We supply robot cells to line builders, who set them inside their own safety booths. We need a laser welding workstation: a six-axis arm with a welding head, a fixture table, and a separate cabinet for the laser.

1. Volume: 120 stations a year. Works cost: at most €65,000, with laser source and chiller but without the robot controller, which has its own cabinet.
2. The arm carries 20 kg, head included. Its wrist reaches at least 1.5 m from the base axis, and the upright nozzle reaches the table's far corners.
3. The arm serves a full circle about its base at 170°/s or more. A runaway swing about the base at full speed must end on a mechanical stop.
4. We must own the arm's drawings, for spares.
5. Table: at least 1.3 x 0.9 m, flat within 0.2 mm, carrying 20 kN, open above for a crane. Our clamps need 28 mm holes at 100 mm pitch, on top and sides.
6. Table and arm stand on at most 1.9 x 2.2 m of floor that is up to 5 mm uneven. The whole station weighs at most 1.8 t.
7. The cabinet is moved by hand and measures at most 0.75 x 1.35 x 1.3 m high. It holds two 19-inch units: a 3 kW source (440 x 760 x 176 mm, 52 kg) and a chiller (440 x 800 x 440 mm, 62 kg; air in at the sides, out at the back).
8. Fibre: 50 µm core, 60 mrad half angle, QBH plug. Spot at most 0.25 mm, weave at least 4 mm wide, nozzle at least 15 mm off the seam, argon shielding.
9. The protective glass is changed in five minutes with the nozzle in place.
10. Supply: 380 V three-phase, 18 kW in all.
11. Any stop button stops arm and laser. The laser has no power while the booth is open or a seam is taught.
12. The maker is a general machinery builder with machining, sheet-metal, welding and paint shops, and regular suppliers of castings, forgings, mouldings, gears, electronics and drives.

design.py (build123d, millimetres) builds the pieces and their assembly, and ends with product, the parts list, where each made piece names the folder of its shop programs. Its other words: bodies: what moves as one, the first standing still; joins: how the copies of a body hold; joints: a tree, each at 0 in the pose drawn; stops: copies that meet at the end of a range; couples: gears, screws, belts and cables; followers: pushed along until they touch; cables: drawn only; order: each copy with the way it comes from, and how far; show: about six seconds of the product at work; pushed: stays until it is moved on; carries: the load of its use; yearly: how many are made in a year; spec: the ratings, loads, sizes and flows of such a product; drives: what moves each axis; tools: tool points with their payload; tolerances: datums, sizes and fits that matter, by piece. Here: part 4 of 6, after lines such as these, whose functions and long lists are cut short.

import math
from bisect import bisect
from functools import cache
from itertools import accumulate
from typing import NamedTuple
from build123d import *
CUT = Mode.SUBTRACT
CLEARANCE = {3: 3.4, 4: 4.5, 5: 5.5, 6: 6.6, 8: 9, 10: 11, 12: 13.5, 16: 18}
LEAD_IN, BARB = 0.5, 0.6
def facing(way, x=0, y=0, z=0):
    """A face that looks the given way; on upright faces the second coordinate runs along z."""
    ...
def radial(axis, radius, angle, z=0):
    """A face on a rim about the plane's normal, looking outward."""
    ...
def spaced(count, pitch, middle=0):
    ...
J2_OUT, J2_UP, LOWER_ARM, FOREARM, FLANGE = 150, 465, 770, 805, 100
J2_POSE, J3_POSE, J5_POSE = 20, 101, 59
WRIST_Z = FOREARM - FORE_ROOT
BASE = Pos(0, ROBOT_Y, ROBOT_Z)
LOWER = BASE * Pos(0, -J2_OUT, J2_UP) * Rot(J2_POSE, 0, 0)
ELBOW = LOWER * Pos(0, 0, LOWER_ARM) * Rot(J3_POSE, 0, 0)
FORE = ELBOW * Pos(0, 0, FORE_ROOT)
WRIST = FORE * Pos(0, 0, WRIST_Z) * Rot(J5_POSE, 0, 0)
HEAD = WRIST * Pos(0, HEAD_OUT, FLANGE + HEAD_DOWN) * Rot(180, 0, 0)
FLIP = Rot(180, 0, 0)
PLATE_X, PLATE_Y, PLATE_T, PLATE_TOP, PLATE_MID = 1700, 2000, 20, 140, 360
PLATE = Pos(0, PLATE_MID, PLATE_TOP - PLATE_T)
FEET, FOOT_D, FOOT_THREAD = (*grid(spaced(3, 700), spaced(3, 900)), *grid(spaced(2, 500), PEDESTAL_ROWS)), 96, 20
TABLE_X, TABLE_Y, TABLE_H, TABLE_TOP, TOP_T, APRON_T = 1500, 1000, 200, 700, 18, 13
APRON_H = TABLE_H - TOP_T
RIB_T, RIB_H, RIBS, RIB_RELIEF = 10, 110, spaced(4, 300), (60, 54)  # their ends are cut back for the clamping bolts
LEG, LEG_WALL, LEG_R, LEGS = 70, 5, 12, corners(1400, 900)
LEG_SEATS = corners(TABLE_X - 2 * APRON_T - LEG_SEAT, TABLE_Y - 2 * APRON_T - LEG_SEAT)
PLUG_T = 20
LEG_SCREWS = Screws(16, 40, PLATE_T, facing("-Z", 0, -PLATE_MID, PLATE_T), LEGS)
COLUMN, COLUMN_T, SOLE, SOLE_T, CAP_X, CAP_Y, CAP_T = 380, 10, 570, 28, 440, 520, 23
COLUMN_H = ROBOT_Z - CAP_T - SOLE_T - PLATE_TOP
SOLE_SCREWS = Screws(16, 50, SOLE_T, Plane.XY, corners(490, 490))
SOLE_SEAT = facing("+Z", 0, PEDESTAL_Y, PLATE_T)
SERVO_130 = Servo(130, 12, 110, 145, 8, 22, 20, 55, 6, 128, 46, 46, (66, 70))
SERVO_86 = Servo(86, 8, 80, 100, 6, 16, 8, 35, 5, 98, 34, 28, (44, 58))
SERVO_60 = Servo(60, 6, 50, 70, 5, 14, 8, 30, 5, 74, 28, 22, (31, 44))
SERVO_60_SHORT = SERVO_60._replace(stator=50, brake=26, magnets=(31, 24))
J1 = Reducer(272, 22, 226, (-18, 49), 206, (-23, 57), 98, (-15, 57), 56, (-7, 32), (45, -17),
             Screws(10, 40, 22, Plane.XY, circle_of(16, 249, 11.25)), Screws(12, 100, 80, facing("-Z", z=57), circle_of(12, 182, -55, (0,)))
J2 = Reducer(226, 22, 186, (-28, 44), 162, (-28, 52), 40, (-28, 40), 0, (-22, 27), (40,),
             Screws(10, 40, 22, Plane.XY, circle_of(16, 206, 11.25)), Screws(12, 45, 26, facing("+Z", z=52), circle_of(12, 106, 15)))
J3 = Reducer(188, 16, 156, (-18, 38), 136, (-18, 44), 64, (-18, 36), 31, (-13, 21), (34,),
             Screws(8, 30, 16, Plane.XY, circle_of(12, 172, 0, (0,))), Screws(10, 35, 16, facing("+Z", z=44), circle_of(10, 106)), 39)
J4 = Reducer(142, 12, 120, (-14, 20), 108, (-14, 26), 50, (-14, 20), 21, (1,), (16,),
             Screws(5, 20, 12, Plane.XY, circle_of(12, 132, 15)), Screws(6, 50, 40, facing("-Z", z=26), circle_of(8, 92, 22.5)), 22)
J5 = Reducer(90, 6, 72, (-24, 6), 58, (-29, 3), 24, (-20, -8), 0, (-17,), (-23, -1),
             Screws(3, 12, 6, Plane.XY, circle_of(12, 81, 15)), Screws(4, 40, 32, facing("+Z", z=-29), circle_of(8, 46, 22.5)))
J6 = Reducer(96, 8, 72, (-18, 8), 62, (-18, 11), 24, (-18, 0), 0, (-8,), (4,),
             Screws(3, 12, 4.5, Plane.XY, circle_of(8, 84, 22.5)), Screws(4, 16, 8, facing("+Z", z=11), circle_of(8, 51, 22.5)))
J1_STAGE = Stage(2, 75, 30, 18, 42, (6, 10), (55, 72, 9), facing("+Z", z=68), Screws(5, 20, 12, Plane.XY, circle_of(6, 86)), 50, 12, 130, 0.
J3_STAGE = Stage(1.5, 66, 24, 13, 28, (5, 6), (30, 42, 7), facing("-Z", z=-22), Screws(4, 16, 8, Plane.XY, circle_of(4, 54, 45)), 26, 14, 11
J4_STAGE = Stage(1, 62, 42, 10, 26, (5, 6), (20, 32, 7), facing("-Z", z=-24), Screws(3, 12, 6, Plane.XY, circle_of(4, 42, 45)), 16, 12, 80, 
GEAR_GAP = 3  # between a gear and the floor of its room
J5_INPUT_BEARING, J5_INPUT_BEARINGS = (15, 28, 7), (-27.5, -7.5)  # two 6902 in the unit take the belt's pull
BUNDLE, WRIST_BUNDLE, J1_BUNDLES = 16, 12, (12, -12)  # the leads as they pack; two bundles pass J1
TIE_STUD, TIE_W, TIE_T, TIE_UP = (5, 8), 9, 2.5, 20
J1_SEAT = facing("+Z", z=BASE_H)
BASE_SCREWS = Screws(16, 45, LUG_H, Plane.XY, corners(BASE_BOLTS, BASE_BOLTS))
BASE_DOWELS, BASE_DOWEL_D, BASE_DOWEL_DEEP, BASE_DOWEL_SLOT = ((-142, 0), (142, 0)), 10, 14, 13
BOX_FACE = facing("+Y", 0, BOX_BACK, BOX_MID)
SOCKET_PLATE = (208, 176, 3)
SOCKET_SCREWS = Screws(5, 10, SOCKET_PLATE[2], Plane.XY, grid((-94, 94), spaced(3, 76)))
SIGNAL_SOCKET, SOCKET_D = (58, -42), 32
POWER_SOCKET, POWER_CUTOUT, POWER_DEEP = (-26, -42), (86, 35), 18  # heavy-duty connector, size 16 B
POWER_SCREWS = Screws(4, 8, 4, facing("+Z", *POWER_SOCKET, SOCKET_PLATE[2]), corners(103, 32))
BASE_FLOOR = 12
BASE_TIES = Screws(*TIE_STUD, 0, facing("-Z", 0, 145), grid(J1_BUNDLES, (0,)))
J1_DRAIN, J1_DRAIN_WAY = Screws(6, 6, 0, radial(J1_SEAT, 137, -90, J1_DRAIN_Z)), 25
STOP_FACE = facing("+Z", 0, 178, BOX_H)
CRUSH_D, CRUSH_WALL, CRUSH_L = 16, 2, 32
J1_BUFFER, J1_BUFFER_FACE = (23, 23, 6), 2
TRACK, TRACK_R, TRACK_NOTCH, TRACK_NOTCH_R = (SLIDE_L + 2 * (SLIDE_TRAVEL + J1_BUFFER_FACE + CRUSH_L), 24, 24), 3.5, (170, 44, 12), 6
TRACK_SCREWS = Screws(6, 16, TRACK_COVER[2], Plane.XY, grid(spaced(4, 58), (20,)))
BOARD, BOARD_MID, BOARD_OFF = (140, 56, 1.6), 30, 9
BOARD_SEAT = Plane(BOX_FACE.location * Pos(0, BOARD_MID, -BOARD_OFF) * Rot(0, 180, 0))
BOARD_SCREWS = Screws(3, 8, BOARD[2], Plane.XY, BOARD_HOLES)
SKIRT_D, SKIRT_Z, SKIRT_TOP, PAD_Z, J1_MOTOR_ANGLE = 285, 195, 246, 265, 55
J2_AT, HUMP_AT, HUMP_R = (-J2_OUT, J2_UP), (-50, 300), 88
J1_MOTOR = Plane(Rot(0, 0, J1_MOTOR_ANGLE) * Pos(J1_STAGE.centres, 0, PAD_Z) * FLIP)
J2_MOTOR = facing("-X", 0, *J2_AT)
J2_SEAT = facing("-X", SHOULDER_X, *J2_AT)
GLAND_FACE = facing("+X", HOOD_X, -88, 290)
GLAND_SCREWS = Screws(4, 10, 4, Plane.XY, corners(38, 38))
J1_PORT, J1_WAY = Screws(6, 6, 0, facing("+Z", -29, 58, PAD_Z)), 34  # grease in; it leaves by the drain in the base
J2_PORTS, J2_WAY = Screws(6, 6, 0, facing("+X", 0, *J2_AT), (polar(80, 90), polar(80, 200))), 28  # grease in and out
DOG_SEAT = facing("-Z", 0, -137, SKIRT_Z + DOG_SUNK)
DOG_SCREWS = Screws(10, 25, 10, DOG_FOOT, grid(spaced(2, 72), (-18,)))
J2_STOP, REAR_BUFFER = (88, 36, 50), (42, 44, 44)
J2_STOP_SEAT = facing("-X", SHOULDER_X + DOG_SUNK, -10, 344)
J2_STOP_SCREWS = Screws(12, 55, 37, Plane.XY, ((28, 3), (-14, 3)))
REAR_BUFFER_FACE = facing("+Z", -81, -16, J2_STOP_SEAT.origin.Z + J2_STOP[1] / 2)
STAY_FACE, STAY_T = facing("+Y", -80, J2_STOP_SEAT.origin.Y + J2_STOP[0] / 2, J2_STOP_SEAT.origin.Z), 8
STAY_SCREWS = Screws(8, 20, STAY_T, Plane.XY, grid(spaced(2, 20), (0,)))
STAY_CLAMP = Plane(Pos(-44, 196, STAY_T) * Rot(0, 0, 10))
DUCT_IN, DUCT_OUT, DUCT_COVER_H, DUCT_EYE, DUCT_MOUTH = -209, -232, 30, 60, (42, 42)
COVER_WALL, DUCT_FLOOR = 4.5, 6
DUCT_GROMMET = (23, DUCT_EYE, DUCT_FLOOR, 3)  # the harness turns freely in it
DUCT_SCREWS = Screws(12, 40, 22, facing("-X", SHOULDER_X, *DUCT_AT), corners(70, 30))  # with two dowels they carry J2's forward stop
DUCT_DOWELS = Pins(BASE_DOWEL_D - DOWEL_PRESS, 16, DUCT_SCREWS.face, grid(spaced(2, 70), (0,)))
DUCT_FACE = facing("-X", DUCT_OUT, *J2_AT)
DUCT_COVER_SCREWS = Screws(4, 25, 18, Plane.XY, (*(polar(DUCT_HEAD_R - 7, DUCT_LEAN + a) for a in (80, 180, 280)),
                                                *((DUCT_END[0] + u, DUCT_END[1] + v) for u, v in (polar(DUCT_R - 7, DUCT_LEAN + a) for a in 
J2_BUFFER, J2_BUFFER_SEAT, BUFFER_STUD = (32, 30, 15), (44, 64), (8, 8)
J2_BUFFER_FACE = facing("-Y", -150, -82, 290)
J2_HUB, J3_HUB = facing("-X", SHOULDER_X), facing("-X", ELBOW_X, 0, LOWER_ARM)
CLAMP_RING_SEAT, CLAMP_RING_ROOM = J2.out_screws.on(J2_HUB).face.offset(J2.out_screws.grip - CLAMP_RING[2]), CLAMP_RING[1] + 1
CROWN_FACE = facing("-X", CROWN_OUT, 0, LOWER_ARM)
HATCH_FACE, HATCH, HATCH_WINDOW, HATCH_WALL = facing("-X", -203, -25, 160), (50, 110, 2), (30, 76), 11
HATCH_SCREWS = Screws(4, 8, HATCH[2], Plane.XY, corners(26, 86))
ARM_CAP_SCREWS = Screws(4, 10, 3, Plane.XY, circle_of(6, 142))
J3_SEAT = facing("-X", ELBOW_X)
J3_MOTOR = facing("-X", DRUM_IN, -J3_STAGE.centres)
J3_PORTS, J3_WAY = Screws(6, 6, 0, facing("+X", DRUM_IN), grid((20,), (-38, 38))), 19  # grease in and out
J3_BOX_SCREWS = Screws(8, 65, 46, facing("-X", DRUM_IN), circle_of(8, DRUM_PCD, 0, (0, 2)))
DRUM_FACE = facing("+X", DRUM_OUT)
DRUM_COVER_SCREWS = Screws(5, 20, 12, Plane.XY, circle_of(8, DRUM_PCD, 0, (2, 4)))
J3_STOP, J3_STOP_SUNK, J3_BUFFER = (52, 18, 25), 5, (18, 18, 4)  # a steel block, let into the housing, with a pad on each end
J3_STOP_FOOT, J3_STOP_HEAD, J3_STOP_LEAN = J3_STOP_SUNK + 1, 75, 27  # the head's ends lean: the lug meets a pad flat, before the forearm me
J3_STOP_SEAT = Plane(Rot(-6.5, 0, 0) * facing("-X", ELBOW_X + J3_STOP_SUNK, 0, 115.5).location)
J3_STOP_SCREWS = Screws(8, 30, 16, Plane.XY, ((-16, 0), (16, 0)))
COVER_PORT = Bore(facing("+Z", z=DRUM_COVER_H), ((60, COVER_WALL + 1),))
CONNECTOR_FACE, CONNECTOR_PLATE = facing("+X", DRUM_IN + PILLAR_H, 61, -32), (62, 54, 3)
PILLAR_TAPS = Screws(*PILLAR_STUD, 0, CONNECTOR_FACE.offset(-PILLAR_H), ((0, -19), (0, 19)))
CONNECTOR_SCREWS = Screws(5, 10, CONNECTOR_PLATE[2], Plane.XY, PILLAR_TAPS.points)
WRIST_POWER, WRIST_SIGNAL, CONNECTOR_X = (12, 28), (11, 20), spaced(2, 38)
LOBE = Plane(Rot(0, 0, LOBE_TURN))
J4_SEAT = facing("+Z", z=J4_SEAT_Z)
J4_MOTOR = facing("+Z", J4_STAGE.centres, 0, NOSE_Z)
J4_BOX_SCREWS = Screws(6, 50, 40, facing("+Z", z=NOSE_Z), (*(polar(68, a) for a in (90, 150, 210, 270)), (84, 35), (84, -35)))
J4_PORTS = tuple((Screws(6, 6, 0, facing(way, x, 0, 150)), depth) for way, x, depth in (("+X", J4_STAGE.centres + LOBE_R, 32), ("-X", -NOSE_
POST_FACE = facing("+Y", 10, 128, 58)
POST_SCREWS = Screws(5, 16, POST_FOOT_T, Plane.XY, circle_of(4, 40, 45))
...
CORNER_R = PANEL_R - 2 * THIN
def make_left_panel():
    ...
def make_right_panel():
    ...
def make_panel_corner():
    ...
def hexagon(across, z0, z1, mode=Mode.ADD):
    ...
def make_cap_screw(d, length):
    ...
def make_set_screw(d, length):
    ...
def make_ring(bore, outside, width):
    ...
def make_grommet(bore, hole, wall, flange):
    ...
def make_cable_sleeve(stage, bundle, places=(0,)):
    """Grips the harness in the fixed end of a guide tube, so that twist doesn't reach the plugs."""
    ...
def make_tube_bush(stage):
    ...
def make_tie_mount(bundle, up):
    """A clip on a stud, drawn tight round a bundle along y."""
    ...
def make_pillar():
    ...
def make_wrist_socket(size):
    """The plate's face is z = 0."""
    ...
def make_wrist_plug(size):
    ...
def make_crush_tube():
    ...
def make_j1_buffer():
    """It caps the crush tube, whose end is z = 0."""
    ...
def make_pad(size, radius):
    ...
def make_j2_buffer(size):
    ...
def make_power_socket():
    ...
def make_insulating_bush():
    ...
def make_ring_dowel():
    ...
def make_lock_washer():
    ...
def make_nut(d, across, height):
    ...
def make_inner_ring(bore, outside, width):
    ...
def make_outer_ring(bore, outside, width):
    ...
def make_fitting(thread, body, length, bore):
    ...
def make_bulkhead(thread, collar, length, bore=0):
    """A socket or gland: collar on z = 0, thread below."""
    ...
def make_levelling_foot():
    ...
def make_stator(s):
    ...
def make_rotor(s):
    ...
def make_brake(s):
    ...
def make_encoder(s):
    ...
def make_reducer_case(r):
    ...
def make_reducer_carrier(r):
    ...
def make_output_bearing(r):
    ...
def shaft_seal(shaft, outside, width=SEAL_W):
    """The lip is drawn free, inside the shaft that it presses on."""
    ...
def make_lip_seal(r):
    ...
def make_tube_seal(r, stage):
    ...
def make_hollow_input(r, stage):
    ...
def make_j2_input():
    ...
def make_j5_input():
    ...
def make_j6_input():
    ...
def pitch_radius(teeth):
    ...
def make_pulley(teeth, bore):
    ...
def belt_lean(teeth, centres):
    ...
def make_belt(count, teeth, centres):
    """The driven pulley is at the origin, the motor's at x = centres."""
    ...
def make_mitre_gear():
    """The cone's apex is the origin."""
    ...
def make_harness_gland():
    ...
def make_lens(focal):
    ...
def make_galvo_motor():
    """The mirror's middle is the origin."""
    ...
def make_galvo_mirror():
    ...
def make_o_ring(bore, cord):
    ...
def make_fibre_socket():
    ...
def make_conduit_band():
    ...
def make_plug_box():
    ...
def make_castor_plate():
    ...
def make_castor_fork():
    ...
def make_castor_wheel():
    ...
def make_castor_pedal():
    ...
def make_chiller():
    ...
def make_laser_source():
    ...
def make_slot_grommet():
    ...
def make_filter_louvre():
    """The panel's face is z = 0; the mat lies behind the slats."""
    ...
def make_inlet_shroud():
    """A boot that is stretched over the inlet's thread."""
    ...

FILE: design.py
def make_din_rail():
    half = ((13.5, 0), (13.5, 6.5), (17.5, 6.5), (17.5, 7.5), (12.5, 7.5), (12.5, 1))
    with BuildPart() as rail:
        prism(Plane.YZ, (*half, *((-y, z) for y, z in half[::-1])), -RAIL_L / 2, RAIL_L / 2)
        disc(Plane.XY, CLEARANCE[RAIL_SCREWS.d], 0, 1, CUT, RAIL_SCREWS.points)
    return rail.part


DEVICE_L = 90


@cache
def make_rail_device(width, height):
    half = ((14, 0), (14, 6.45), (17.55, 6.45), (17.55, 7.5))
    with BuildPart() as device:
        prism(Plane.YZ, [(s * y, z) for s in (1, -1) for y, z in ((DEVICE_L / 2, 3), (DEVICE_L / 2, 0.7 * height), (23, 0.7 * height), (23, height))[::s]], -width / 2, width / 2)
        prism(Plane.YZ, (*half, *((-y, z) for y, z in half[::-1])), -width, width, mode=CUT)
    return device.part


def make_gas_valve():
    with BuildPart() as valve:
        slab(Plane.XY, (56, 26), 0, VALVE_FOOT, 3)
        slab(Plane.XY, (26, 44), 0, 26, 2)
        slab(Plane.XY, (28, 32), 26, 62, 4)
        disc(Plane.XZ, 4, -22, 22, CUT, ((0, 14),))
        cleared(VALVE_SCREWS._replace(face=Plane.XY))
    return valve.part


def make_earth_tag():
    with BuildPart() as tag:
        extrude(pear(Plane.XY, (0, 0), 5, (0, TAG_TAIL), 3), TAG_T)
        disc(Plane.XY, EARTH_SCREW.d + 0.3, 0, TAG_T, CUT)
    return tag.part


BUTTON_DEEP, COLLAR_H = 42, 6


@cache
def make_button_body():
    with BuildPart() as body:
        turned([(0, -BUTTON_DEEP), (20, -BUTTON_DEEP), (20, -14), (22, -14), (22, 0), (29.5, 0), (29.5, COLLAR_H - 1), (27.5, COLLAR_H), (0, COLLAR_H)])
    return body.part


@cache
def make_button_head(d, neck, height):
    with BuildPart() as head:
        turned([(0, 0), (20, 0), (20, neck), (d, neck), (d, height, 3), (0, height + 1)])
    return head.part


def make_switch_key():
    with BuildPart() as key:
        disc(Plane.XY, 24, 0, 8)
        slab(Plane.XZ, (24, 26), -1.2, 1.2, 7, at=((0, 19),))
    return key.part


def make_lock_body():
    """The door's face is z = 0."""
    with BuildPart() as body:
        slab(Plane.XY, (22, 72), 0, 5, 6)
        slab(Plane.XY, [s - 0.2 for s in LOCK_CUTOUT], -DOOR_DEEP, 0, 2)
        slab(Plane.XY, (22, 3), 3, 5, mode=CUT, at=((0, -LOCK_SPINDLE - 16),))
        disc(Plane.XY, 10.1, -DOOR_DEEP, 5, CUT, ((0, LOCK_SPINDLE),))
    return body.part


LOCK_SPINDLE = -19


def make_lock_tongue():
    back = -DOOR_DEEP - KEEPER_T - LATCH_PLAY
    with BuildPart() as tongue:
        turned([(0, back), (14, back), (14, -DOOR_DEEP - 0.05), (10, -DOOR_DEEP - 0.05), (10, 5.05), (16, 5.05), (16, 7), (0, 7)])
        slab(Plane.XY, (42, 16), back - 3, back, 4, at=((13, 0),))
        slab(Plane.XY, (2, 9), 4, 7, mode=CUT)
    return tongue.part


@cache
def make_pivot_screw():
    with BuildPart() as screw:
        turned([(0, -11.75), (PIVOT_THREAD, -11.75), (PIVOT_THREAD, -1), (PIVOT_D, 0), (PIVOT_D, 4), (PIVOT_D - 0.5, 4.25), (0, 4.25)])
        hexagon(4, -11.75, -7, CUT)
    return screw.part


# Places

def at(frame, *planes):
    for plane in planes:
        frame = frame * (plane.location if isinstance(plane, Plane) else plane)
    return frame


def on_points(frame, pattern, z=0):
    return [at(frame, pattern.face) * Pos(*p, z) for p in pattern.points]


def spun(angle):
    return Rot(0, 0, angle)


def pulley_turns(teeth, centres):
    """How far the driven pulley and the motor's are turned, so that the belt's teeth lie in their grooves."""
    a = belt_lean(teeth, centres)
    return -math.degrees(a), math.degrees(centres * math.cos(a) / pitch_radius(MOTOR_TEETH) - a)


def set_screw_at(shaft, radius, length, z):
    return at(shaft, facing("-X", -radius - length, 0, z))


TABLE = Pos(0, 0, TABLE_TOP - TABLE_H)
PEDESTAL = at(PLATE, SOLE_SEAT)
NOSE = at(ELBOW, LOBE)
J5_TURNS, J6_TURNS = pulley_turns(J5_TEETH, J5_CENTRES), pulley_turns(J6_TEETH, J6_CENTRES)
REDUCERS = {1: J1, 2: J2, 3: J3, 4: J4, 5: J5, 6: J6}
SERVOS = {1: SERVO_130, 2: SERVO_130, 3: SERVO_86, 4: SERVO_60, 5: SERVO_60_SHORT, 6: SERVO_60_SHORT}
STAGES = {1: J1_STAGE, 3: J3_STAGE, 4: J4_STAGE}
CASE = {1: at(BASE, J1_SEAT), 2: at(BASE, J2_SEAT), 3: at(ELBOW, J3_SEAT), 4: at(NOSE, J4_SEAT), 5: at(FORE, J5_SEAT), 6: at(WRIST, J6_SEAT)}
CARRIER = {**CASE, 2: at(LOWER, J2_HUB), 3: at(LOWER, J3_HUB), 4: at(FORE, J4_HUB), 5: at(WRIST, J5_HUB)}
CROSS_TURN = J5_POSE + J6_TURNS[0]
CROSS_AT = at(WRIST, CROSS, spun(CROSS_TURN))
INPUT = {**CASE, 1: CASE[1] * spun(J1_MOTOR_ANGLE), 5: CASE[5] * spun(J5_TURNS[0]), 6: CASE[6] * spun(270 - CROSS_TURN - 180 / MITRE_TEETH)}
MITRES = (CROSS_AT, INPUT[6] * Pos(0, 0, -J6_Z))
MOTOR_SEAT = {1: at(BASE, J1_MOTOR), 2: at(BASE, J2_MOTOR), 3: at(ELBOW, J3_MOTOR), 4: at(NOSE, J4_MOTOR), 5: at(FORE, J5_MOTOR), 6: at(FORE, J6_MOTOR)}
MOTOR = {j: MOTOR_SEAT[j] * spun(turn) for j, turn in {1: -90, 2: 90, 3: 90, 4: -90, 5: 90, 6: 90}.items()}
ROTOR = {2: MOTOR_SEAT[2], 5: MOTOR_SEAT[5] * spun(J5_TURNS[1]), 6: MOTOR_SEAT[6] * spun(J6_TURNS[1]), **{j: MOTOR_SEAT[j] * spun(180 / s.pinion) for j, s in STAGES.items()}}
GEAR = {j: at(INPUT[j], s.face) for j, s in STAGES.items()}
PINION = {j: ROTOR[j] * Pos(0, 0, SERVOS[j].shoulder) for j in STAGES}
PINION_SET_Z = {j: (SERVOS[j].reach - SERVOS[j].shoulder - s.width - 2) / 2 for j, s in STAGES.items()}
PINION_SET = {j: set_screw_at(PINION[j], SERVOS[j].shaft / 2 - 0.01, s.set_screw[1], PINION_SET_Z[j]) for j, s in STAGES.items()}
GEAR_BEARING = {j: GEAR[j] * Pos(0, 0, s.width - s.bearing[2]) for j, s in STAGES.items()}
TUBE = {j: GEAR[j] * Pos(0, 0, s.width + GEAR_GAP + s.tube_seat) * FLIP for j, s in STAGES.items()}
RING_DOWELS = [at(ELBOW, bore.face) * Pos(0, 0, -bore.steps[0][1]) for bore in (*DRUM_DOWELS, *NOSE_DOWELS)]
GREASE_PORTS = ((BASE, J1_PORT), (BASE, J2_PORTS), (ELBOW, J3_PORTS), *((NOSE, port) for port, _ in J4_PORTS), *((WRIST, port) for port in WRIST_PORTS), (BASE, J1_DRAIN))
J1_FILLER, J2_FILLER, *GREASE_OUTLETS = (place for frame, s in GREASE_PORTS for place in on_points(frame, s))
GREASE_PLUGS = [J1_FILLER, *GREASE_OUTLETS]
CROSS_BEARINGS = [CROSS_AT * Pos(0, 0, z) for z in (MITRE_BACK, CROSS_COLLAR - CROSS_BEARING[2])]
STOP_AT, J3_STOP_AT = at(BASE, STOP_FACE), at(ELBOW, J3_STOP_SEAT)
J3_BUFFERS = [at(J3_STOP_AT * Pos(side * J3_STOP_HEAD / 2, 0), radial(Plane.XY, 0, angle, J3_STOP[2] - J3_BUFFER[1] / 2)) for side, angle in ((1, -J3_STOP_LEAN), (-1, 180 + J3_STOP_LEAN))]
HATCH_BUSH = at(LOWER, HATCH_FACE, FLIP)
HARNESS_TIES = [*(place * FLIP for place in on_points(BASE, BASE_TIES, -BASE_FLOOR)), HATCH_BUSH * Pos(0, 0, BUSH_H)]
CONNECTORS = [at(ELBOW, CONNECTOR_FACE) * Pos(x, 0, CONNECTOR_PLATE[2]) for x in CONNECTOR_X]
CRUSH_TUBES = [at(STOP_AT, facing(way, side * TRACK[0] / 2, 0, J1_BUFFER[1] / 2 - TRACK[2])) for way, side in (("+X", -1), ("-X", 1))]
J2_STOP_AT, STAY_AT = at(BASE, J2_STOP_SEAT), at(BASE, STAY_FACE)
UPRIGHT_AT = at(HEAD, facing("+Y", 0, UPRIGHT_Y))
HEAD_DOWELS = [*on_points(HEAD, HOLDER_PIN, -PIN_L / 2), *on_points(HEAD, MOUNT_PINS, -PIN_L / 2),
               *(UPRIGHT_AT * Pos(*p, z - PIN_L / 2) for p, z in zip(UPRIGHT_DOWELS, (0, 0, UPRIGHT_T, UPRIGHT_T)))]
GUIDES = [*(at(ELBOW, CRADLE) * Pos(0, y, CRADLE_T) for y in CLAMPS), at(STAY_AT, STAY_CLAMP)]
CANS = [at(HEAD, face) for face in GALVO_FACES]
GALVOS = [can * Pos(0, 0, -HALF) * spun(turn) for can, turn in zip(CANS, (45, 135))]
COLLIMATOR_AT, FOCUS_AT, WINDOW_AT = at(HEAD, COLLIMATOR_FOOT), at(HEAD, FOCUS_TOP), at(HEAD, WINDOW_TOP)
LENSES = (COLLIMATOR_AT * FLIP * Pos(0, 0, -COLLIMATOR_SEAT), FOCUS_AT * Pos(0, 0, -LENS_SEAT))
# In the water's order: fibre socket, collimator, mirror block, focus block; the gas comes last
WATER_WAYS = ((COLLIMATOR_AT * Pos(0, 0, COLLIMATOR_H), SOCKET_WATER), (COLLIMATOR_AT, COLLIMATOR_WATER[::-1]), (HEAD, WATER_PORTS), (FOCUS_AT, FOCUS_WATER[::-1]))
FITTINGS = (*(at(frame, port.face) for frame, pair in WATER_WAYS for port in pair), at(WINDOW_AT, GAS_PORT))
GLASS_AT = at(WINDOW_AT, GLASS_SEAT)
BOX_AT, BOARD_AT = at(BASE, BOX_FACE), at(BASE, BOARD_SEAT)
PANELS = [at(CABINET, facing(way, side * (CAB_W / 2 + PANEL_DEEP))) for way, side in (("+X", -1), ("-X", 1))]
PANEL_BUSHES = [panel * Pos(side * y, z, THIN) for panel, side in zip(PANELS, (1, -1)) for y, z in STUDS]
POSTS = [at(CABINET, face) for y in (RACK_Y, -FRONT - THIN - POST_T) for face in (facing("+Y", -RACK_CLEAR / 2, y), facing("-Y", RACK_CLEAR / 2, y + POST_T))]
ELECTRICS = CABINET * Pos(0, 0, SHELVES[1] + SKIN)
ON_RAIL = {name: ELECTRICS * Pos(x, RAIL_Y) for name, (x, _, _) in DEVICES.items()}
CONTACTORS = [ON_RAIL["Contactor"] * Pos(x, 0) for x in (0, 48)]
DESK_HOLES = [at(CABINET, DESK) * Pos(x, 0) for x in BUTTONS]
PORTS = {name: at(CABINET, REAR) * Pos(*place, THIN) for name, (place, _) in REAR_PORTS.items()}
FILTERS_AT = [at(CABINET, REAR) * Pos(*place, THIN) for place in FILTERS]
FIBRE_COIL = CABINET * Pos(0, FIBRE_COIL_Y, FIBRE_Z)

FIBRE_CLIPS = [place * Pos(0, 0, TIE_UP) for place in (*(FIBRE_COIL * spun(angle) * Pos(FIBRE_COIL_R, 0) for angle in spaced(4, 90)), CABINET * Pos(*FIBRE_EXIT, FIBRE_Z))]
SHELF_BUSHES = [*(at(ELECTRICS, s.face) * Pos(*p, -BUSH_H) for s in (RAIL_SCREWS, VALVE_SCREWS) for p in s.points), *FIBRE_CLIPS]
EARTH_BUSHES = {"mains": ELECTRICS * Pos(-245, RAIL_Y + 110), "strap": ELECTRICS * Pos(-170, RAIL_Y - 75) * spun(180), "rear": at(CABINET, REAR) * Pos(160, 900) * FLIP,
                "door": at(CABINET, DOOR_FACE) * Pos(200, 880, THIN) * spun(180), "sockets": BOX_AT * Pos(30, -11) * FLIP * spun(90),
                "table": at(Pos(*LEGS[1], PLATE_TOP + 80), facing("+Y", 0, LEG / 2), spun(180))}
EARTH_POINTS = {**{name: place * Pos(0, 0, BUSH_H) for name, place in EARTH_BUSHES.items()},
                "arm": at(BASE, BASE_EARTHS[0], spun(180)), "base": at(BASE, BASE_EARTHS[1], spun(90)), "cap": at(BASE, CAP_EARTH, spun(-90)), "sole": at(PEDESTAL, SOLE_EARTH, spun(-90)),
                "plate at pedestal": at(PLATE, PLATE_EARTHS[0], spun(90)), "plate at table": at(PLATE, PLATE_EARTHS[1], spun(180))}
BUSHES = [*PANEL_BUSHES, *SHELF_BUSHES, HATCH_BUSH, *EARTH_BUSHES.values()]
LOCK = at(CABINET, facing("-Y", LOCK_AT[0], FRONT, LOCK_AT[1]))
SWIVELS = [at(CABINET, place, spun(turn)) for place, turn in zip(CASTOR_PLACES, CASTOR_TURN)]
POWER_AT, SIGNAL_AT = (BOX_AT * Pos(*p, SOCKET_PLATE[2]) for p in (POWER_SOCKET, SIGNAL_SOCKET))
NUT_H = 5

# Cap screws: the pattern, and the places where it stands
SCREWS = {
    "Leg screw": (LEG_SCREWS, PLATE), "Pedestal screw": (SOLE_SCREWS, PEDESTAL), "Base screw": (BASE_SCREWS, BASE),
    "Socket plate screw": (SOCKET_SCREWS, BOX_AT), "Board screw": (BOARD_SCREWS, BOARD_AT), "Power socket screw": (POWER_SCREWS, BOX_AT),
    **{f"J{j} case screw": (r.case_screws, CASE[j]) for j, r in REDUCERS.items()},
    **{f"J{j} carrier screw": (r.out_screws, CARRIER[j]) for j, r in REDUCERS.items()},
    **{f"J{j} motor screw": (s, MOTOR_SEAT[j]) for j, s in zip(SERVOS, (BIG_MOTOR_SCREWS, BIG_MOTOR_SCREWS, J3_MOTOR_SCREWS, J4_MOTOR_SCREWS, WRIST_MOTOR_SCREWS, WRIST_MOTOR_SCREWS))},
    "Gland screw": (GLAND_SCREWS, at(BASE, GLAND_FACE)), "Duct screw": (DUCT_SCREWS, BASE), "Duct cover screw": (DUCT_COVER_SCREWS, at(BASE, DUCT_FACE)),
    "Stop cover screw": (TRACK_SCREWS, STOP_AT), "Stop dog screw": (DOG_SCREWS, at(BASE, DOG_SEAT)), "Stop block screw": (J3_STOP_SCREWS, J3_STOP_AT),
    "Rear stop screw": (J2_STOP_SCREWS, J2_STOP_AT), "Stay screw": (STAY_SCREWS, STAY_AT), "Connector plate screw": (CONNECTOR_SCREWS, at(ELBOW, CONNECTOR_FACE)),
    "Hatch screw": (HATCH_SCREWS, at(LOWER, HATCH_FACE)), "Arm cap screw": (ARM_CAP_SCREWS, at(LOWER, CROWN_FACE)), "J3 gear case screw": (J3_BOX_SCREWS, ELBOW), "J4 gear case screw": (J4_BOX_SCREWS, NOSE),
    **{f"J{j} gear screw": (s.screws, GEAR[j]) for j, s in STAGES.items()},
    "Elbow cover screw": (DRUM_COVER_SCREWS, at(ELBOW, DRUM_FACE)), "Post screw": (POST_SCREWS, at(ELBOW, POST_FACE)),
    "Cradle screw, thread lock": (CRADLE_SCREWS, at(ELBOW, CRADLE)), "Guide screw": (CLAMP_SCREWS, *GUIDES),
    "J5 plate screw": (MOTOR_PLATE_SCREWS, MOTOR_SEAT[5]), "J6 plate screw": (MOTOR_PLATE_SCREWS, MOTOR_SEAT[6]),
    "Side cover screw": (SIDE_COVER_SCREWS, *(at(FORE, side) for side in SIDES)), "Cartridge screw": (CARTRIDGE_SCREWS, at(WRIST, CROSS)),
    "Tool screw": (TOOL_SCREWS, WRIST), "Upright screw": (UPRIGHT_SCREWS, HEAD), "Head screw": (MOUNT_SCREWS, HEAD),
    "Holder screw": (HOLDER_SCREWS, at(HEAD, HOLDER_BORE.face)), "Lid screw": (LID_SCREWS, *(at(HEAD, face) for face in LIDS)),
    "Collimator screw": (COLLIMATOR_SCREWS, COLLIMATOR_AT), "Fibre socket screw": (FIBRE_SOCKET_SCREWS, at(COLLIMATOR_AT, COLLIMATOR_BORES[1].face)),
    "Plug box screw": (PLUG_BOX_SCREWS, at(COLLIMATOR_AT, PLUG_BOX_FACE)),
    "Focus screw": (FOCUS_SCREWS, FOCUS_AT), "Drawer screw": (DRAWER_SCREWS, WINDOW_AT),
    "Castor screw": (CASTOR_SCREWS, *(at(CABINET, place) for place in CASTOR_PLACES)), "Panel screw": (PANEL_SCREW, *PANEL_BUSHES),
    "Chiller screw": (CHILLER_SCREWS, CABINET), "Source screw": (SOURCE_SCREWS, CABINET), "Rear screw": (REAR_SCREWS, at(CABINET, REAR)),
    "Rail screw": (RAIL_SCREWS, ELECTRICS), "Valve screw": (VALVE_SCREWS, ELECTRICS), "Earth screw": (EARTH_SCREW, *EARTH_POINTS.values()),
}


def screw_places(name):
    pattern, *frames = SCREWS[name]
    return [place for frame in frames for place in on_points(frame, pattern, pattern.grip)]


def screw(name):
    return make_cap_screw(*SCREWS[name][0][:2])


if __name__ == "__main__":
    levelling_foot = make_levelling_foot()
    table_side = make_table_side()
    table_end = make_table_end()
    table_rib = make_table_rib()
    table_leg = make_table_leg()
    leg_plug = make_leg_plug()
    leg_seat = make_leg_seat()
    j1_buffer = make_j1_buffer()
    crush_tube = make_crush_tube()
    filter_mat = make_pad(FILTER_MAT, 2)
    j3_buffer = make_pad(J3_BUFFER, 2)
    block_lid = make_block_lid()
    pedestal_wall = make_pedestal_wall()
    ring_dowel = make_ring_dowel()
    conduit_guide = make_conduit_guide()
    conduit_cap = make_conduit_cap()
    side_cover = make_side_cover()
    motor_plate = make_motor_plate()
    mitre_gear = make_mitre_gear()
    insulating_bush = make_insulating_bush()
    galvo_motor = make_galvo_motor()
    galvo_mirror = make_galvo_mirror()
    galvo_can = make_galvo_can()
    cabinet_wall = make_cabinet_wall()
    rack_post = make_rack_post()
    cabinet_shelf = make_cabinet_shelf()
    pivot_screw = make_pivot_screw()
    panel_corner = make_panel_corner()
    castor_plate = make_castor_plate()
    castor_fork = make_castor_fork()
    castor_wheel = make_castor_wheel()
    castor_pedal = make_castor_pedal()
    earth_tag = make_earth_tag()
    lock_washer = make_lock_washer()
    button_body = make_button_body()
    assembly = Compound(children=[
        PLATE * make_shared_plate(),  # Shared plate-1
        *[Pos(x, y + PLATE_MID) * levelling_foot for x, y in FEET],  # Levelling foot
        *[PLATE * Pos(x, y, -FOOT_THREAD / 2) * make_nut(FOOT_THREAD, 30, FOOT_THREAD / 2) for x, y in FEET],  # Foot lock nut
        Pos(0, 0, TABLE_TOP - TOP_T) * make_table_top(),  # Table top-1
        *[at(TABLE, spun(a), facing("+Y", 0, -TABLE_Y / 2)) * table_side for a in (0, 180)],  # Table side
        *[at(TABLE, spun(a), facing("+X", -TABLE_X / 2)) * table_end for a in (0, 180)],  # Table end
        *[at(TABLE, facing("+X", x - RIB_T / 2, 0, APRON_H - RIB_H / 2)) * table_rib for x in RIBS],  # Table rib
        *[Pos(x, y, PLATE_TOP + PLUG_T) * table_leg for x, y in LEGS],  # Table leg
        *[Pos(x, y, PLATE_TOP) * leg_plug for x, y in LEGS],  # Leg plug
        *[TABLE * Pos(x, y) * leg_seat for x, y in LEG_SEATS],  # Leg seat
        PEDESTAL * make_pedestal_sole(),  # Pedestal sole-1
        *[at(PEDESTAL, spun(a), facing("+Y", COLUMN_T / 2, -COLUMN / 2, SOLE_T + COLUMN_H / 2)) * pedestal_wall for a in (0, 90, 180, 270)],  # Pedestal wall
        BASE * make_pedestal_cap(),  # Pedestal cap-1
        *[BASE * Pos(x, y, -20) * make_ring(0, BASE_DOWEL_D, 30) for x, y in BASE_DOWELS],  # Base dowel
        BASE * make_base(),  # Base-1
        STOP_AT * make_j1_stop_slide(),  # J1 stop slide-1
        *[place * crush_tube for place in CRUSH_TUBES],  # Crush tube
        *[place * Pos(0, 0, CRUSH_L) * j1_buffer for place in CRUSH_TUBES],  # J1 buffer
        STOP_AT * make_j1_stop_cover(),  # J1 stop cover-1
        *[place * make_tie_mount(BUNDLE, TIE_UP) for place in HARNESS_TIES],  # Harness tie
        BOX_AT * make_socket_plate(),  # Socket plate-1
        POWER_AT * make_power_socket(),  # Power socket-1
        SIGNAL_AT * make_bulkhead(SOCKET_D, 42, 26),  # Arm socket-1
        SIGNAL_AT * Pos(0, 0, -SOCKET_PLATE[2] - NUT_H) * make_nut(SOCKET_D, 36, NUT_H),  # Arm socket nut-1
        *[BOX_AT * Pos(x, y, SOCKET_PLATE[2]) * FLIP * make_ring(3, 4.2, BOARD_OFF + SOCKET_PLATE[2]) for x, y in STANDOFFS],  # Board standoff
        BOARD_AT * make_encoder_board(),  # Encoder board-1
        BASE * make_turret(),  # Turret-1
        at(BASE, DOG_SEAT) * make_j1_stop_dog(),  # J1 stop dog-1
        *[place * make_ring(0, BASE_DOWEL_D, 30) for place in on_points(BASE, DUCT_DOWELS, -DUCT_DOWELS.depth)],  # Duct dowel
        J2_FILLER * make_fitting(J2_PORTS.d, 7, 10, 2),  # Grease nipple-1
        *[place * make_set_screw(*J2_PORTS[:2]) for place in GREASE_PLUGS],  # Grease plug
        at(BASE, GLAND_FACE) * make_harness_gland(),  # Harness gland-1
        BASE * make_cable_duct(),  # Cable duct-1
        at(BASE, facing("+X", DUCT_IN, *J2_AT)) * make_grommet(*DUCT_GROMMET),  # Duct grommet-1
        at(BASE, DUCT_FACE) * make_duct_cover(),  # Duct cover-1
        at(BASE, J2_BUFFER_FACE) * make_j2_buffer(J2_BUFFER),  # J2 buffer-1
        J2_STOP_AT * make_j2_stop_block(),  # J2 stop block-1
        at(BASE, REAR_BUFFER_FACE) * make_j2_buffer(REAR_BUFFER),  # J2 rear buffer-1
        STAY_AT * make_conduit_stay(),  # Conduit stay-1
        LOWER * make_lower_arm(),  # Lower arm-1
        at(LOWER, CLAMP_RING_SEAT) * make_j2_clamp_ring(),  # J2 clamp ring-1
        at(LOWER, CROWN_FACE) * make_arm_cap(),  # Arm cap-1
        at(LOWER, HATCH_FACE) * make_harness_hatch(),  # Harness hatch-1
        ELBOW * make_j3_gear_case(),  # J3 gear case-1
        ELBOW * make_elbow_housing(),  # Elbow housing-1
        at(ELBOW, DRUM_FACE) * make_elbow_cover(),  # Elbow cover-1
        at(ELBOW, DRUM_FACE, COVER_PORT.face) * make_grommet(0, COVER_PORT.steps[0][0], COVER_WALL, 5),  # Elbow cover cap-1
        J3_STOP_AT * make_j3_stop_block(),  # J3 stop block-1
        *[place * j3_buffer for place in J3_BUFFERS],  # J3 buffer
        *[place * make_pillar() for place in on_points(ELBOW, PILLAR_TAPS)],  # Connector pillar
        at(ELBOW, CONNECTOR_FACE) * make_connector_plate(),  # Connector plate-1
        CONNECTORS[0] * make_wrist_socket(WRIST_POWER),  # Wrist power socket-1
        CONNECTORS[0] * make_wrist_plug(WRIST_POWER),  # Wrist power plug-1
        CONNECTORS[1] * make_wrist_socket(WRIST_SIGNAL),  # Wrist signal socket-1
        CONNECTORS[1] * make_wrist_plug(WRIST_SIGNAL),  # Wrist signal plug-1
        NOSE * make_j4_gear_case(),  # J4 gear case-1
        *[place * ring_dowel for place in RING_DOWELS],  # Ring dowel
        at(ELBOW, POST_FACE) * make_conduit_post(),  # Conduit post-1
        at(ELBOW, CRADLE) * make_conduit_cradle(),  # Conduit cradle-1
        *[place * conduit_guide for place in GUIDES],  # Conduit guide
        *[place * conduit_cap for place in GUIDES],  # Conduit cap
        FORE * make_forearm(),  # Forearm-1
        at(FORE, FORE_TIE.face.offset(-FORE_TIE_WALL), FLIP) * make_tie_mount(WRIST_BUNDLE, FORE_ROOM[1] / 2),  # Forearm tie-1
        *[at(FORE, side) * side_cover for side in SIDES],  # Side cover
        *[place * make_set_screw(*SIDE_COVER_PLUGS[:2]) for side in SIDES for place in on_points(at(FORE, side), SIDE_COVER_PLUGS)],  # Side cover plug
        *[MOTOR_SEAT[j] * motor_plate for j in (5, 6)],  # Motor plate
        WRIST * make_wrist_housing(),  # Wrist housing-1
        at(WRIST, CROSS) * make_bearing_cartridge(),  # Bearing cartridge-1
        CROSS_AT * make_cross_shaft(),  # Cross shaft-1
        WRIST * make_tool_flange(),  # Tool flange-1
        *[MOTOR[j] * make_stator(SERVO_130) for j in (1, 2)],  # Main motor stator
        *[ROTOR[j] * make_rotor(SERVO_130) for j in (1, 2)],  # Main motor rotor
        *[MOTOR[j] * make_brake(SERVO_130) for j in (1, 2)],  # Main motor brake
        *[MOTOR[j] * make_encoder(SERVO_130) for j in (1, 2)],  # Main motor encoder
        MOTOR[3] * make_stator(SERVO_86),  # J3 motor stator-1
        ROTOR[3] * make_rotor(SERVO_86),  # J3 motor rotor-1
        MOTOR[3] * make_brake(SERVO_86),  # J3 motor brake-1
        MOTOR[3] * make_encoder(SERVO_86),  # J3 motor encoder-1
        MOTOR[4] * make_stator(SERVO_60),  # J4 motor stator-1
        ROTOR[4] * make_rotor(SERVO_60),  # J4 motor rotor-1
        MOTOR[4] * make_brake(SERVO_60),  # J4 motor brake-1
        MOTOR[4] * make_encoder(SERVO_60),  # J4 motor encoder-1
        *[MOTOR[j] * make_stator(SERVO_60_SHORT) for j in (5, 6)],  # Wrist motor stator
        *[ROTOR[j] * make_rotor(SERVO_60_SHORT) for j in (5, 6)],  # Wrist motor rotor
        *[MOTOR[j] * make_brake(SERVO_60_SHORT) for j in (5, 6)],  # Wrist motor brake
        *[MOTOR[j] * make_encoder(SERVO_60_SHORT) for j in (5, 6)],  # Wrist motor encoder
        CASE[1] * make_reducer_case(J1),  # J1 reducer case-1
        CARRIER[1] * make_reducer_carrier(J1),  # J1 reducer carrier-1
        INPUT[1] * make_hollow_input(J1, J1_STAGE),  # J1 reducer input-1
        *[CASE[1] * Pos(0, 0, z) * make_output_bearing(J1) for z in J1.bearings],  # J1 output bearing
        *[CASE[1] * Pos(0, 0, z) * make_lip_seal(J1) for z in J1.seals],  # J1 lip seal
        GEAR[1] * make_j1_gear(),  # J1 gear-1
        PINION[1] * make_j1_pinion(),  # J1 pinion-1
        PINION_SET[1] * make_set_screw(*J1_STAGE.set_screw),  # J1 pinion set screw-1
        GEAR_BEARING[1] * make_inner_ring(*J1_STAGE.bearing),  # J1 gear bearing inner ring-1
        GEAR_BEARING[1] * make_outer_ring(*J1_STAGE.bearing),  # J1 gear bearing outer ring-1
        TUBE[1] * make_j1_guide_tube(),  # J1 guide tube-1
        TUBE[1] * Pos(0, 0, J1_STAGE.tube_length) * make_tube_bush(J1_STAGE),  # J1 tube bush-1
        TUBE[1] * spun(J1_MOTOR_ANGLE) * make_cable_sleeve(J1_STAGE, BUNDLE, J1_BUNDLES),  # J1 cable sleeve-1
        CARRIER[1] * Pos(0, 0, J1.tube_seal) * make_tube_seal(J1, J1_STAGE),  # J1 tube seal-1
        CASE[2] * make_reducer_case(J2),  # J2 reducer case-1
        CARRIER[2] * make_reducer_carrier(J2),  # J2 reducer carrier-1
        INPUT[2] * make_j2_input(),  # J2 reducer input-1
        *[CASE[2] * Pos(0, 0, z) * make_output_bearing(J2) for z in J2.bearings],  # J2 output bearing
        *[CASE[2] * Pos(0, 0, z) * make_lip_seal(J2) for z in J2.seals],  # J2 lip seal
        CASE[3] * make_reducer_case(J3),  # J3 reducer case-1
        CARRIER[3] * make_reducer_carrier(J3),  # J3 reducer carrier-1
        INPUT[3] * make_hollow_input(J3, J3_STAGE),  # J3 reducer input-1
        *[CASE[3] * Pos(0, 0, z) * make_output_bearing(J3) for z in J3.bearings],  # J3 output bearing
        *[CASE[3] * Pos(0, 0, z) * make_lip_seal(J3) for z in J3.seals],  # J3 lip seal
        GEAR[3] * make_j3_gear(),  # J3 gear-1
        PINION[3] * make_j3_pinion(),  # J3 pinion-1
        PINION_SET[3] * make_set_screw(*J3_STAGE.set_screw),  # J3 pinion set screw-1
        GEAR_BEARING[3] * make_inner_ring(*J3_STAGE.bearing),  # J3 gear bearing inner ring-1
        GEAR_BEARING[3] * make_outer_ring(*J3_STAGE.bearing),  # J3 gear bearing outer ring-1
        TUBE[3] * make_j3_guide_tube(),  # J3 guide tube-1
        TUBE[3] * Pos(0, 0, J3_STAGE.tube_length) * make_tube_bush(J3_STAGE),  # J3 tube bush-1
        TUBE[3] * make_cable_sleeve(J3_STAGE, BUNDLE),  # J3 cable sleeve-1
        CARRIER[3] * Pos(0, 0, J3.tube_seal) * make_tube_seal(J3, J3_STAGE),  # J3 tube seal-1
        CASE[4] * make_reducer_case(J4),  # J4 reducer case-1
        CARRIER[4] * make_reducer_carrier(J4),  # J4 reducer carrier-1
        INPUT[4] * make_hollow_input(J4, J4_STAGE),  # J4 reducer input-1
        *[CASE[4] * Pos(0, 0, z) * make_output_bearing(J4) for z in J4.bearings],  # J4 output bearing
        *[CASE[4] * Pos(0, 0, z) * make_lip_seal(J4) for z in J4.seals],  # J4 lip seal
        GEAR[4] * make_j4_gear(),  # J4 gear-1
        PINION[4] * make_j4_pinion(),  # J4 pinion-1
        PINION_SET[4] * make_set_screw(*J4_STAGE.set_screw),  # J4 pinion set screw-1
        GEAR_BEARING[4] * make_inner_ring(*J4_STAGE.bearing),  # J4 gear bearing inner ring-1
        GEAR_BEARING[4] * make_outer_ring(*J4_STAGE.bearing),  # J4 gear bearing outer ring-1
        TUBE[4] * make_j4_guide_tube(),  # J4 guide tube-1
        TUBE[4] * Pos(0, 0, J4_STAGE.tube_length) * make_tube_bush(J4_STAGE),  # J4 tube bush-1
        TUBE[4] * make_cable_sleeve(J4_STAGE, WRIST_BUNDLE),  # J4 cable sleeve-1
        CARRIER[4] * Pos(0, 0, J4.tube_seal) * make_tube_seal(J4, J4_STAGE),  # J4 tube seal-1
        CASE[5] * make_reducer_case(J5),  # J5 reducer case-1
        CARRIER[5] * make_reducer_carrier(J5),  # J5 reducer carrier-1
        INPUT[5] * make_j5_input(),  # J5 reducer input-1
        *[CASE[5] * Pos(0, 0, z) * make_output_bearing(J5) for z in J5.bearings],  # J5 output bearing
        *[CASE[5] * Pos(0, 0, z) * make_lip_seal(J5) for z in J5.seals],  # J5 lip seal
        *[INPUT[5] * Pos(0, 0, z) * make_inner_ring(*J5_INPUT_BEARING) for z in J5_INPUT_BEARINGS],  # J5 input bearing inner ring
        *[INPUT[5] * Pos(0, 0, z) * make_outer_ring(*J5_INPUT_BEARING) for z in J5_INPUT_BEARINGS],  # J5 input bearing outer ring

        CARRIER[5] * shaft_seal(*J5_INPUT_BEARING[:2]),  # J5 input seal-1
        CASE[6] * make_reducer_case(J6),  # J6 reducer case-1
        CARRIER[6] * make_reducer_carrier(J6),  # J6 reducer carrier-1
        INPUT[6] * make_j6_input(),  # J6 reducer input-1
        *[CASE[6] * Pos(0, 0, z) * make_output_bearing(J6) for z in J6.bearings],  # J6 output bearing
        *[CASE[6] * Pos(0, 0, z) * make_lip_seal(J6) for z in J6.seals],  # J6 lip seal
        *[ROTOR[j] * Pos(0, 0, BELT_X - LEDGE_X) * make_pulley(MOTOR_TEETH, SERVO_60.shaft) for j in (5, 6)],  # Motor pulley
        *[set_screw_at(ROTOR[j], SERVO_60.shaft / 2 - 0.01, 8, BELT_X - LEDGE_X) * make_set_screw(4, 8) for j in (5, 6)],  # Motor pulley set screw
        INPUT[5] * Pos(0, 0, BELT_X - J5_X) * make_pulley(J5_TEETH, SHAFT_D),  # J5 pulley-1
        CROSS_AT * Pos(0, 0, BELT_X) * make_pulley(J6_TEETH, SHAFT_D),  # J6 pulley-1
        *[set_screw_at(shaft, SHAFT_FLAT, 8, z) * make_set_screw(4, 8) for shaft, z in ((INPUT[5], BELT_X - J5_X), (CROSS_AT, BELT_X))],  # Pulley set screw
        at(FORE, facing("+X", BELT_X, 0, WRIST_Z), spun(-90)) * make_belt(J5_BELT, J5_TEETH, J5_CENTRES),  # J5 belt-1
        at(FORE, facing("-X", -BELT_X, 0, WRIST_Z), spun(-90)) * make_belt(J6_BELT, J6_TEETH, J6_CENTRES),  # J6 belt-1
        *[place * mitre_gear for place in MITRES],  # Mitre gear
        *[place * Pos(0, 0, MITRE_BACK - MITRE_SHIM[2]) * make_ring(*MITRE_SHIM) for place in MITRES],  # Mitre shim
        *[set_screw_at(place, SHAFT_FLAT, 5, MITRE_SET) * make_set_screw(4, 5) for place in MITRES],  # Mitre set screw
        *[place * make_inner_ring(*CROSS_BEARING) for place in CROSS_BEARINGS],  # Cross bearing inner ring
        *[place * make_outer_ring(*CROSS_BEARING) for place in CROSS_BEARINGS],  # Cross bearing outer ring
        CROSS_AT * Pos(0, 0, CARTRIDGE_END - LEAD_IN - CROSS_SEAL_W) * shaft_seal(COLLAR_D, CROSS_BEARING[1] + 0.2, CROSS_SEAL_W),  # Cross shaft seal-1
        WRIST * Pos(0, 0, MITRE_BACK) * make_inner_ring(*INPUT_BEARING),  # Input bearing inner ring-1
        WRIST * Pos(0, 0, MITRE_BACK) * make_outer_ring(*INPUT_BEARING),  # Input bearing outer ring-1
        CROSS_AT * Pos(0, 0, HUB_START) * make_inner_ring(*CHEEK_BEARING),  # Cheek bearing inner ring-1
        CROSS_AT * Pos(0, 0, HUB_START) * make_outer_ring(*CHEEK_BEARING),  # Cheek bearing outer ring-1
        WRIST * Pos(*TOOL_PIN_AT, FLANGE - PIN_L / 2) * make_ring(0, TOOL_PIN, PIN_L),  # Tool dowel-1
        *[place * make_ring(0, TOOL_PIN, PIN_L) for place in HEAD_DOWELS],  # Head dowel
        at(HEAD, ADAPTER_FACE) * make_bracket_adapter(),  # Bracket adapter-1
        UPRIGHT_AT * make_bracket_upright(),  # Bracket upright-1
        at(HEAD, MOUNT_SCREWS.face) * make_insulating_spacer(),  # Insulating spacer-1
        *[place * Pos(0, 0, -HEAD_WASHER[2] - INSULATOR_T) * insulating_bush for place in screw_places("Head screw")],  # Insulating bush
        *[place * Pos(0, 0, -HEAD_WASHER[2]) * make_ring(*HEAD_WASHER) for place in screw_places("Head screw")],  # Head washer
        HEAD * make_mirror_block(),  # Mirror block-1
        at(HEAD, HOLDER_BORE.face) * make_mirror_holder(),  # Mirror holder-1
        at(HEAD, HOLDER_BORE.face, MIRROR_FACE) * Pos(0, 0, -MIRROR_T) * make_ring(0, MIRROR_D, MIRROR_T),  # Fixed mirror-1
        *[at(HEAD, face) * block_lid for face in LIDS],  # Block lid
        *[place * galvo_motor for place in GALVOS],  # Galvo motor
        *[place * galvo_mirror for place in GALVOS],  # Galvo mirror
        *[at(HEAD, face) * Pos(0, 0, 16 + GALVO_FLAT - HALF) * make_set_screw(6, 16) for face in GALVO_SET],  # Galvo set screw
        *[place * galvo_can for place in CANS],  # Galvo can
        *[place * Pos(0, 0, CAN_H) * make_grommet(*CAN_GROMMET) for place in CANS],  # Can grommet
        COLLIMATOR_AT * make_collimator_block(),  # Collimator block-1
        COLLIMATOR_AT * Pos(0, 0, COLLIMATOR_H) * make_fibre_socket(),  # Fibre socket-1
        COLLIMATOR_AT * Pos(0, 0, COLLIMATOR_H + SOCKET_H - BAND_W - 1) * make_conduit_band(),  # Conduit band-1
        at(COLLIMATOR_AT, PLUG_BOX_FACE) * make_plug_box(),  # Plug box-1
        at(HEAD, CAMERA_BORE.face) * make_camera_tube(),  # Camera tube-1
        at(HEAD, CAMERA_BORE.face) * Pos(0, 0, CAMERA_SEAT) * make_ring(0, CAMERA_D - 0.1, CAMERA_L),  # Camera-1
        at(HEAD, CAMERA_BORE.face, facing("+Y", 0, CAMERA_D / 2 + 5.95, CAMERA_SET)) * make_set_screw(4, 6),  # Camera set screw-1
        LENSES[0] * make_lens(COLLIMATOR_F),  # Collimating lens-1
        LENSES[1] * make_lens(FOCUS_F),  # Focus lens-1
        *[place * Pos(0, 0, LENS_EDGE) * make_ring(26, LENS_THREAD[0], 4) for place in LENSES],  # Lens ring
        FOCUS_AT * make_focus_block(),  # Focus block-1
        WINDOW_AT * make_window_block(),  # Window block-1
        WINDOW_AT * make_window_drawer(),  # Window drawer-1
        GLASS_AT * make_ring(0, WINDOW_D - 0.1, WINDOW_T),  # Protective window-1
        GLASS_AT * Pos(0, 0, WINDOW_T) * make_ring(STOP_D + 1, DRAWER_BORE.thread[0], WINDOW_RING_T),  # Window ring-1
        GLASS_AT * Pos(0, 0, -SEAL_GROOVE / 2) * make_o_ring(*WINDOW_SEAL),  # Window seal-1
        *[at(WINDOW_AT, face) * Pos(0, 0, -SEAL_GROOVE / 2) * make_o_ring(*DRAWER_SEAL) for face in DRAWER_FACES],  # Drawer seal
        HEAD * Pos(0, 0, NOZZLE_Z) * FLIP * make_nozzle_tube(),  # Nozzle tube-1
        HEAD * Pos(0, 0, NOZZLE_Z - NOZZLE_L) * FLIP * make_nozzle_tip(),  # Nozzle tip-1
        *[place * make_fitting(5, 9, 16, 2.5) for place in FITTINGS],  # Push-in fitting
        CABINET * make_cabinet_floor(),  # Cabinet floor-1
        *[at(CABINET, facing("+X", x)) * cabinet_wall for x in (-CAB_W / 2, INNER)],  # Cabinet wall
        CABINET * make_cabinet_top(),  # Cabinet top-1
        *[place * rack_post for place in POSTS],  # Rack post
        CABINET * Pos(0, 0, POST_TOP) * make_door_lintel(),  # Door lintel-1
        at(CABINET, facing("-Y", INNER, FRONT + DOOR_DEEP + KEEPER_T, LOCK_AT[1] + LOCK_SPINDLE)) * make_latch_keeper(),  # Latch keeper-1
        *[CABINET * Pos(0, 0, z) * cabinet_shelf for z in SHELVES],  # Cabinet shelf
        *[CABINET * Pos(0, CABLE_SLOT_Y, z) * make_slot_grommet() for z in SHELVES],  # Slot grommet
        at(CABINET, facing("+Y", 0, BAFFLE_Y)) * make_air_baffle(),  # Air baffle-1
        at(CABINET, DOOR_FACE) * make_cabinet_door(),  # Cabinet door-1
        *[CABINET * place * pivot_screw for place in (Pos(*PIVOT, FLOOR_T), Pos(*PIVOT, POST_TOP) * FLIP)],  # Door pivot screw
        CABINET * Pos(*PIVOT, FLOOR_T) * make_ring(6, 12, 1),  # Door washer-1
        LOCK * make_lock_body(),  # Door lock-1
        LOCK * Pos(0, LOCK_SPINDLE) * spun(90) * make_lock_tongue(),  # Door lock tongue-1
        at(CABINET, REAR) * make_rear_panel(),  # Rear panel-1
        *[place * make_filter_louvre() for place in FILTERS_AT],  # Filter louvre
        *[place * Pos(0, 0, -FILTER_MAT[2]) * filter_mat for place in FILTERS_AT],  # Filter mat
        *[place * FLIP * make_tie_mount(2 * FIBRE_D, TIE_UP) for place in FIBRE_CLIPS],  # Fibre clip
        PANELS[0] * make_left_panel(),  # Left panel-1
        PANELS[1] * make_right_panel(),  # Right panel-1
        *[panel * Pos(side * (CORNER_R - PANEL_X), PANEL_Z[1] - CORNER_R, PANEL_DEEP / 2) * spun(45 + 45 * side) * panel_corner for panel, side in zip(PANELS, (1, -1))],  # Panel corner
        *[place * make_ring(PANEL_SCREW.d, 20, BUSH_H) for place in BUSHES],  # Weld bush
        *[at(CABINET, place) * castor_plate for place in CASTOR_PLACES],  # Castor plate
        *[place * castor_fork for place in SWIVELS],  # Castor fork
        *[place * castor_wheel for place in SWIVELS],  # Castor wheel
        *[place * castor_pedal for place in SWIVELS],  # Castor pedal
        CABINET * Pos(0, RACK_Y, FLOOR_T) * make_chiller(),  # Chiller-1
        CABINET * Pos(0, RACK_Y, SHELVES[0] + SKIN) * make_laser_source(),  # Laser source-1
        ELECTRICS * Pos(0, RAIL_Y) * make_din_rail(),  # DIN rail-1
        ON_RAIL["Breaker"] * make_rail_device(*DEVICES["Breaker"][1:]),  # Breaker-1
        ON_RAIL["Branch breaker"] * make_rail_device(*DEVICES["Branch breaker"][1:]),  # Branch breaker-1
        *[place * make_rail_device(*DEVICES["Contactor"][1:]) for place in CONTACTORS],  # Contactor
        ON_RAIL["Safety relay"] * make_rail_device(*DEVICES["Safety relay"][1:]),  # Safety relay-1
        ON_RAIL["Stop relay"] * make_rail_device(*DEVICES["Stop relay"][1:]),  # Stop relay-1
        ON_RAIL["Power supply"] * make_rail_device(*DEVICES["Power supply"][1:]),  # Power supply-1
        ON_RAIL["Weld controller"] * make_rail_device(*DEVICES["Weld controller"][1:]),  # Weld controller-1
        ON_RAIL["Earth terminal"] * make_rail_device(*DEVICES["Earth terminal"][1:]),  # Earth terminal-1
        ELECTRICS * Pos(*VALVE_AT) * make_gas_valve(),  # Gas valve-1
        *[place * earth_tag for place in EARTH_POINTS.values()],  # Earth tag
        *[place * Pos(0, 0, TAG_T) * lock_washer for place in EARTH_POINTS.values()],  # Lock washer
        DESK_HOLES[0] * make_button_body(),  # Key switch-1
        DESK_HOLES[0] * Pos(0, 0, COLLAR_H) * make_switch_key(),  # Key switch barrel-1
        DESK_HOLES[1] * make_button_body(),  # Power lamp-1
        DESK_HOLES[1] * Pos(0, 0, COLLAR_H) * make_button_head(34, 2, 16),  # Power lamp cap-1
        *[place * button_body for place in DESK_HOLES[2:5]],  # Push button
        *[place * Pos(0, 0, COLLAR_H) * make_button_head(24, 4, 12) for place in DESK_HOLES[2:5]],  # Push button cap
        DESK_HOLES[5] * make_button_body(),  # Emergency stop button-1
        DESK_HOLES[5] * Pos(0, 0, COLLAR_H) * make_button_head(40, 14, 28),  # Emergency stop head-1
        *[place * Pos(0, 0, -SKIN - NUT_H) * make_nut(22, 27, NUT_H) for place in DESK_HOLES],  # Button nut
        PORTS["conduit"] * make_bulkhead(50, 62, 36, CONDUIT_D + 0.5),  # Conduit gland-1
        PORTS["conduit"] * Pos(0, 0, -THIN - NUT_H) * make_nut(50, 57, NUT_H),  # Conduit gland nut-1
        PORTS["mains"] * make_bulkhead(SOCKET_D, 42, 26),  # Mains inlet-1
        PORTS["mains"] * Pos(0, 0, -THIN - NUT_H - SHROUD_GAP) * FLIP * make_inlet_shroud(),  # Inlet shroud-1
        PORTS["robot"] * make_bulkhead(SOCKET_D, 42, 26),  # Interface socket-1
        PORTS["booth"] * make_bulkhead(25, 34, 24),  # Booth socket-1
        PORTS["booth"] * Pos(0, 0, -THIN - NUT_H) * make_nut(25, 30, NUT_H),  # Booth socket nut-1
        *[PORTS[name] * Pos(0, 0, -THIN - NUT_H) * make_nut(SOCKET_D, 36, NUT_H) for name in ("mains", "robot")],  # Rear socket nut
        PORTS["gas"] * make_bulkhead(16, 22, 16, 4),  # Gas inlet-1
        PORTS["gas"] * Pos(0, 0, -THIN - NUT_H) * make_nut(16, 20, NUT_H),  # Gas inlet nut-1
        *[place * screw("Leg screw") for place in screw_places("Leg screw")],  # Leg screw
        *[place * screw("Pedestal screw") for place in screw_places("Pedestal screw")],  # Pedestal screw
        *[place * screw("Base screw") for place in screw_places("Base screw")],  # Base screw
        *[place * screw("Socket plate screw") for place in screw_places("Socket plate screw")],  # Socket plate screw
        *[place * screw("Board screw") for place in screw_places("Board screw")],  # Board screw
        *[place * screw("Power socket screw") for place in screw_places("Power socket screw")],  # Power socket screw
        *[place * screw("J1 case screw") for place in screw_places("J1 case screw")],  # J1 case screw
        *[place * screw("J2 case screw") for place in screw_places("J2 case screw")],  # J2 case screw
        *[place * screw("J3 case screw") for place in screw_places("J3 case screw")],  # J3 case screw
        *[place * screw("J4 case screw") for place in screw_places("J4 case screw")],  # J4 case screw
        *[place * screw("J5 case screw") for place in screw_places("J5 case screw")],  # J5 case screw
        *[place * screw("J6 case screw") for place in screw_places("J6 case screw")],  # J6 case screw
        *[place * screw("J1 carrier screw") for place in screw_places("J1 carrier screw")],  # J1 carrier screw
        *[place * screw("J2 carrier screw") for place in screw_places("J2 carrier screw")],  # J2 carrier screw
        *[place * screw("J3 carrier screw") for place in screw_places("J3 carrier screw")],  # J3 carrier screw
        *[place * screw("J4 carrier screw") for place in screw_places("J4 carrier screw")],  # J4 carrier screw
        *[place * screw("J5 carrier screw") for place in screw_places("J5 carrier screw")],  # J5 carrier screw
        *[place * screw("J6 carrier screw") for place in screw_places("J6 carrier screw")],  # J6 carrier screw
        *[place * screw("J1 motor screw") for place in screw_places("J1 motor screw")],  # J1 motor screw
        *[place * screw("J2 motor screw") for place in screw_places("J2 motor screw")],  # J2 motor screw
        *[place * screw("J3 motor screw") for place in screw_places("J3 motor screw")],  # J3 motor screw
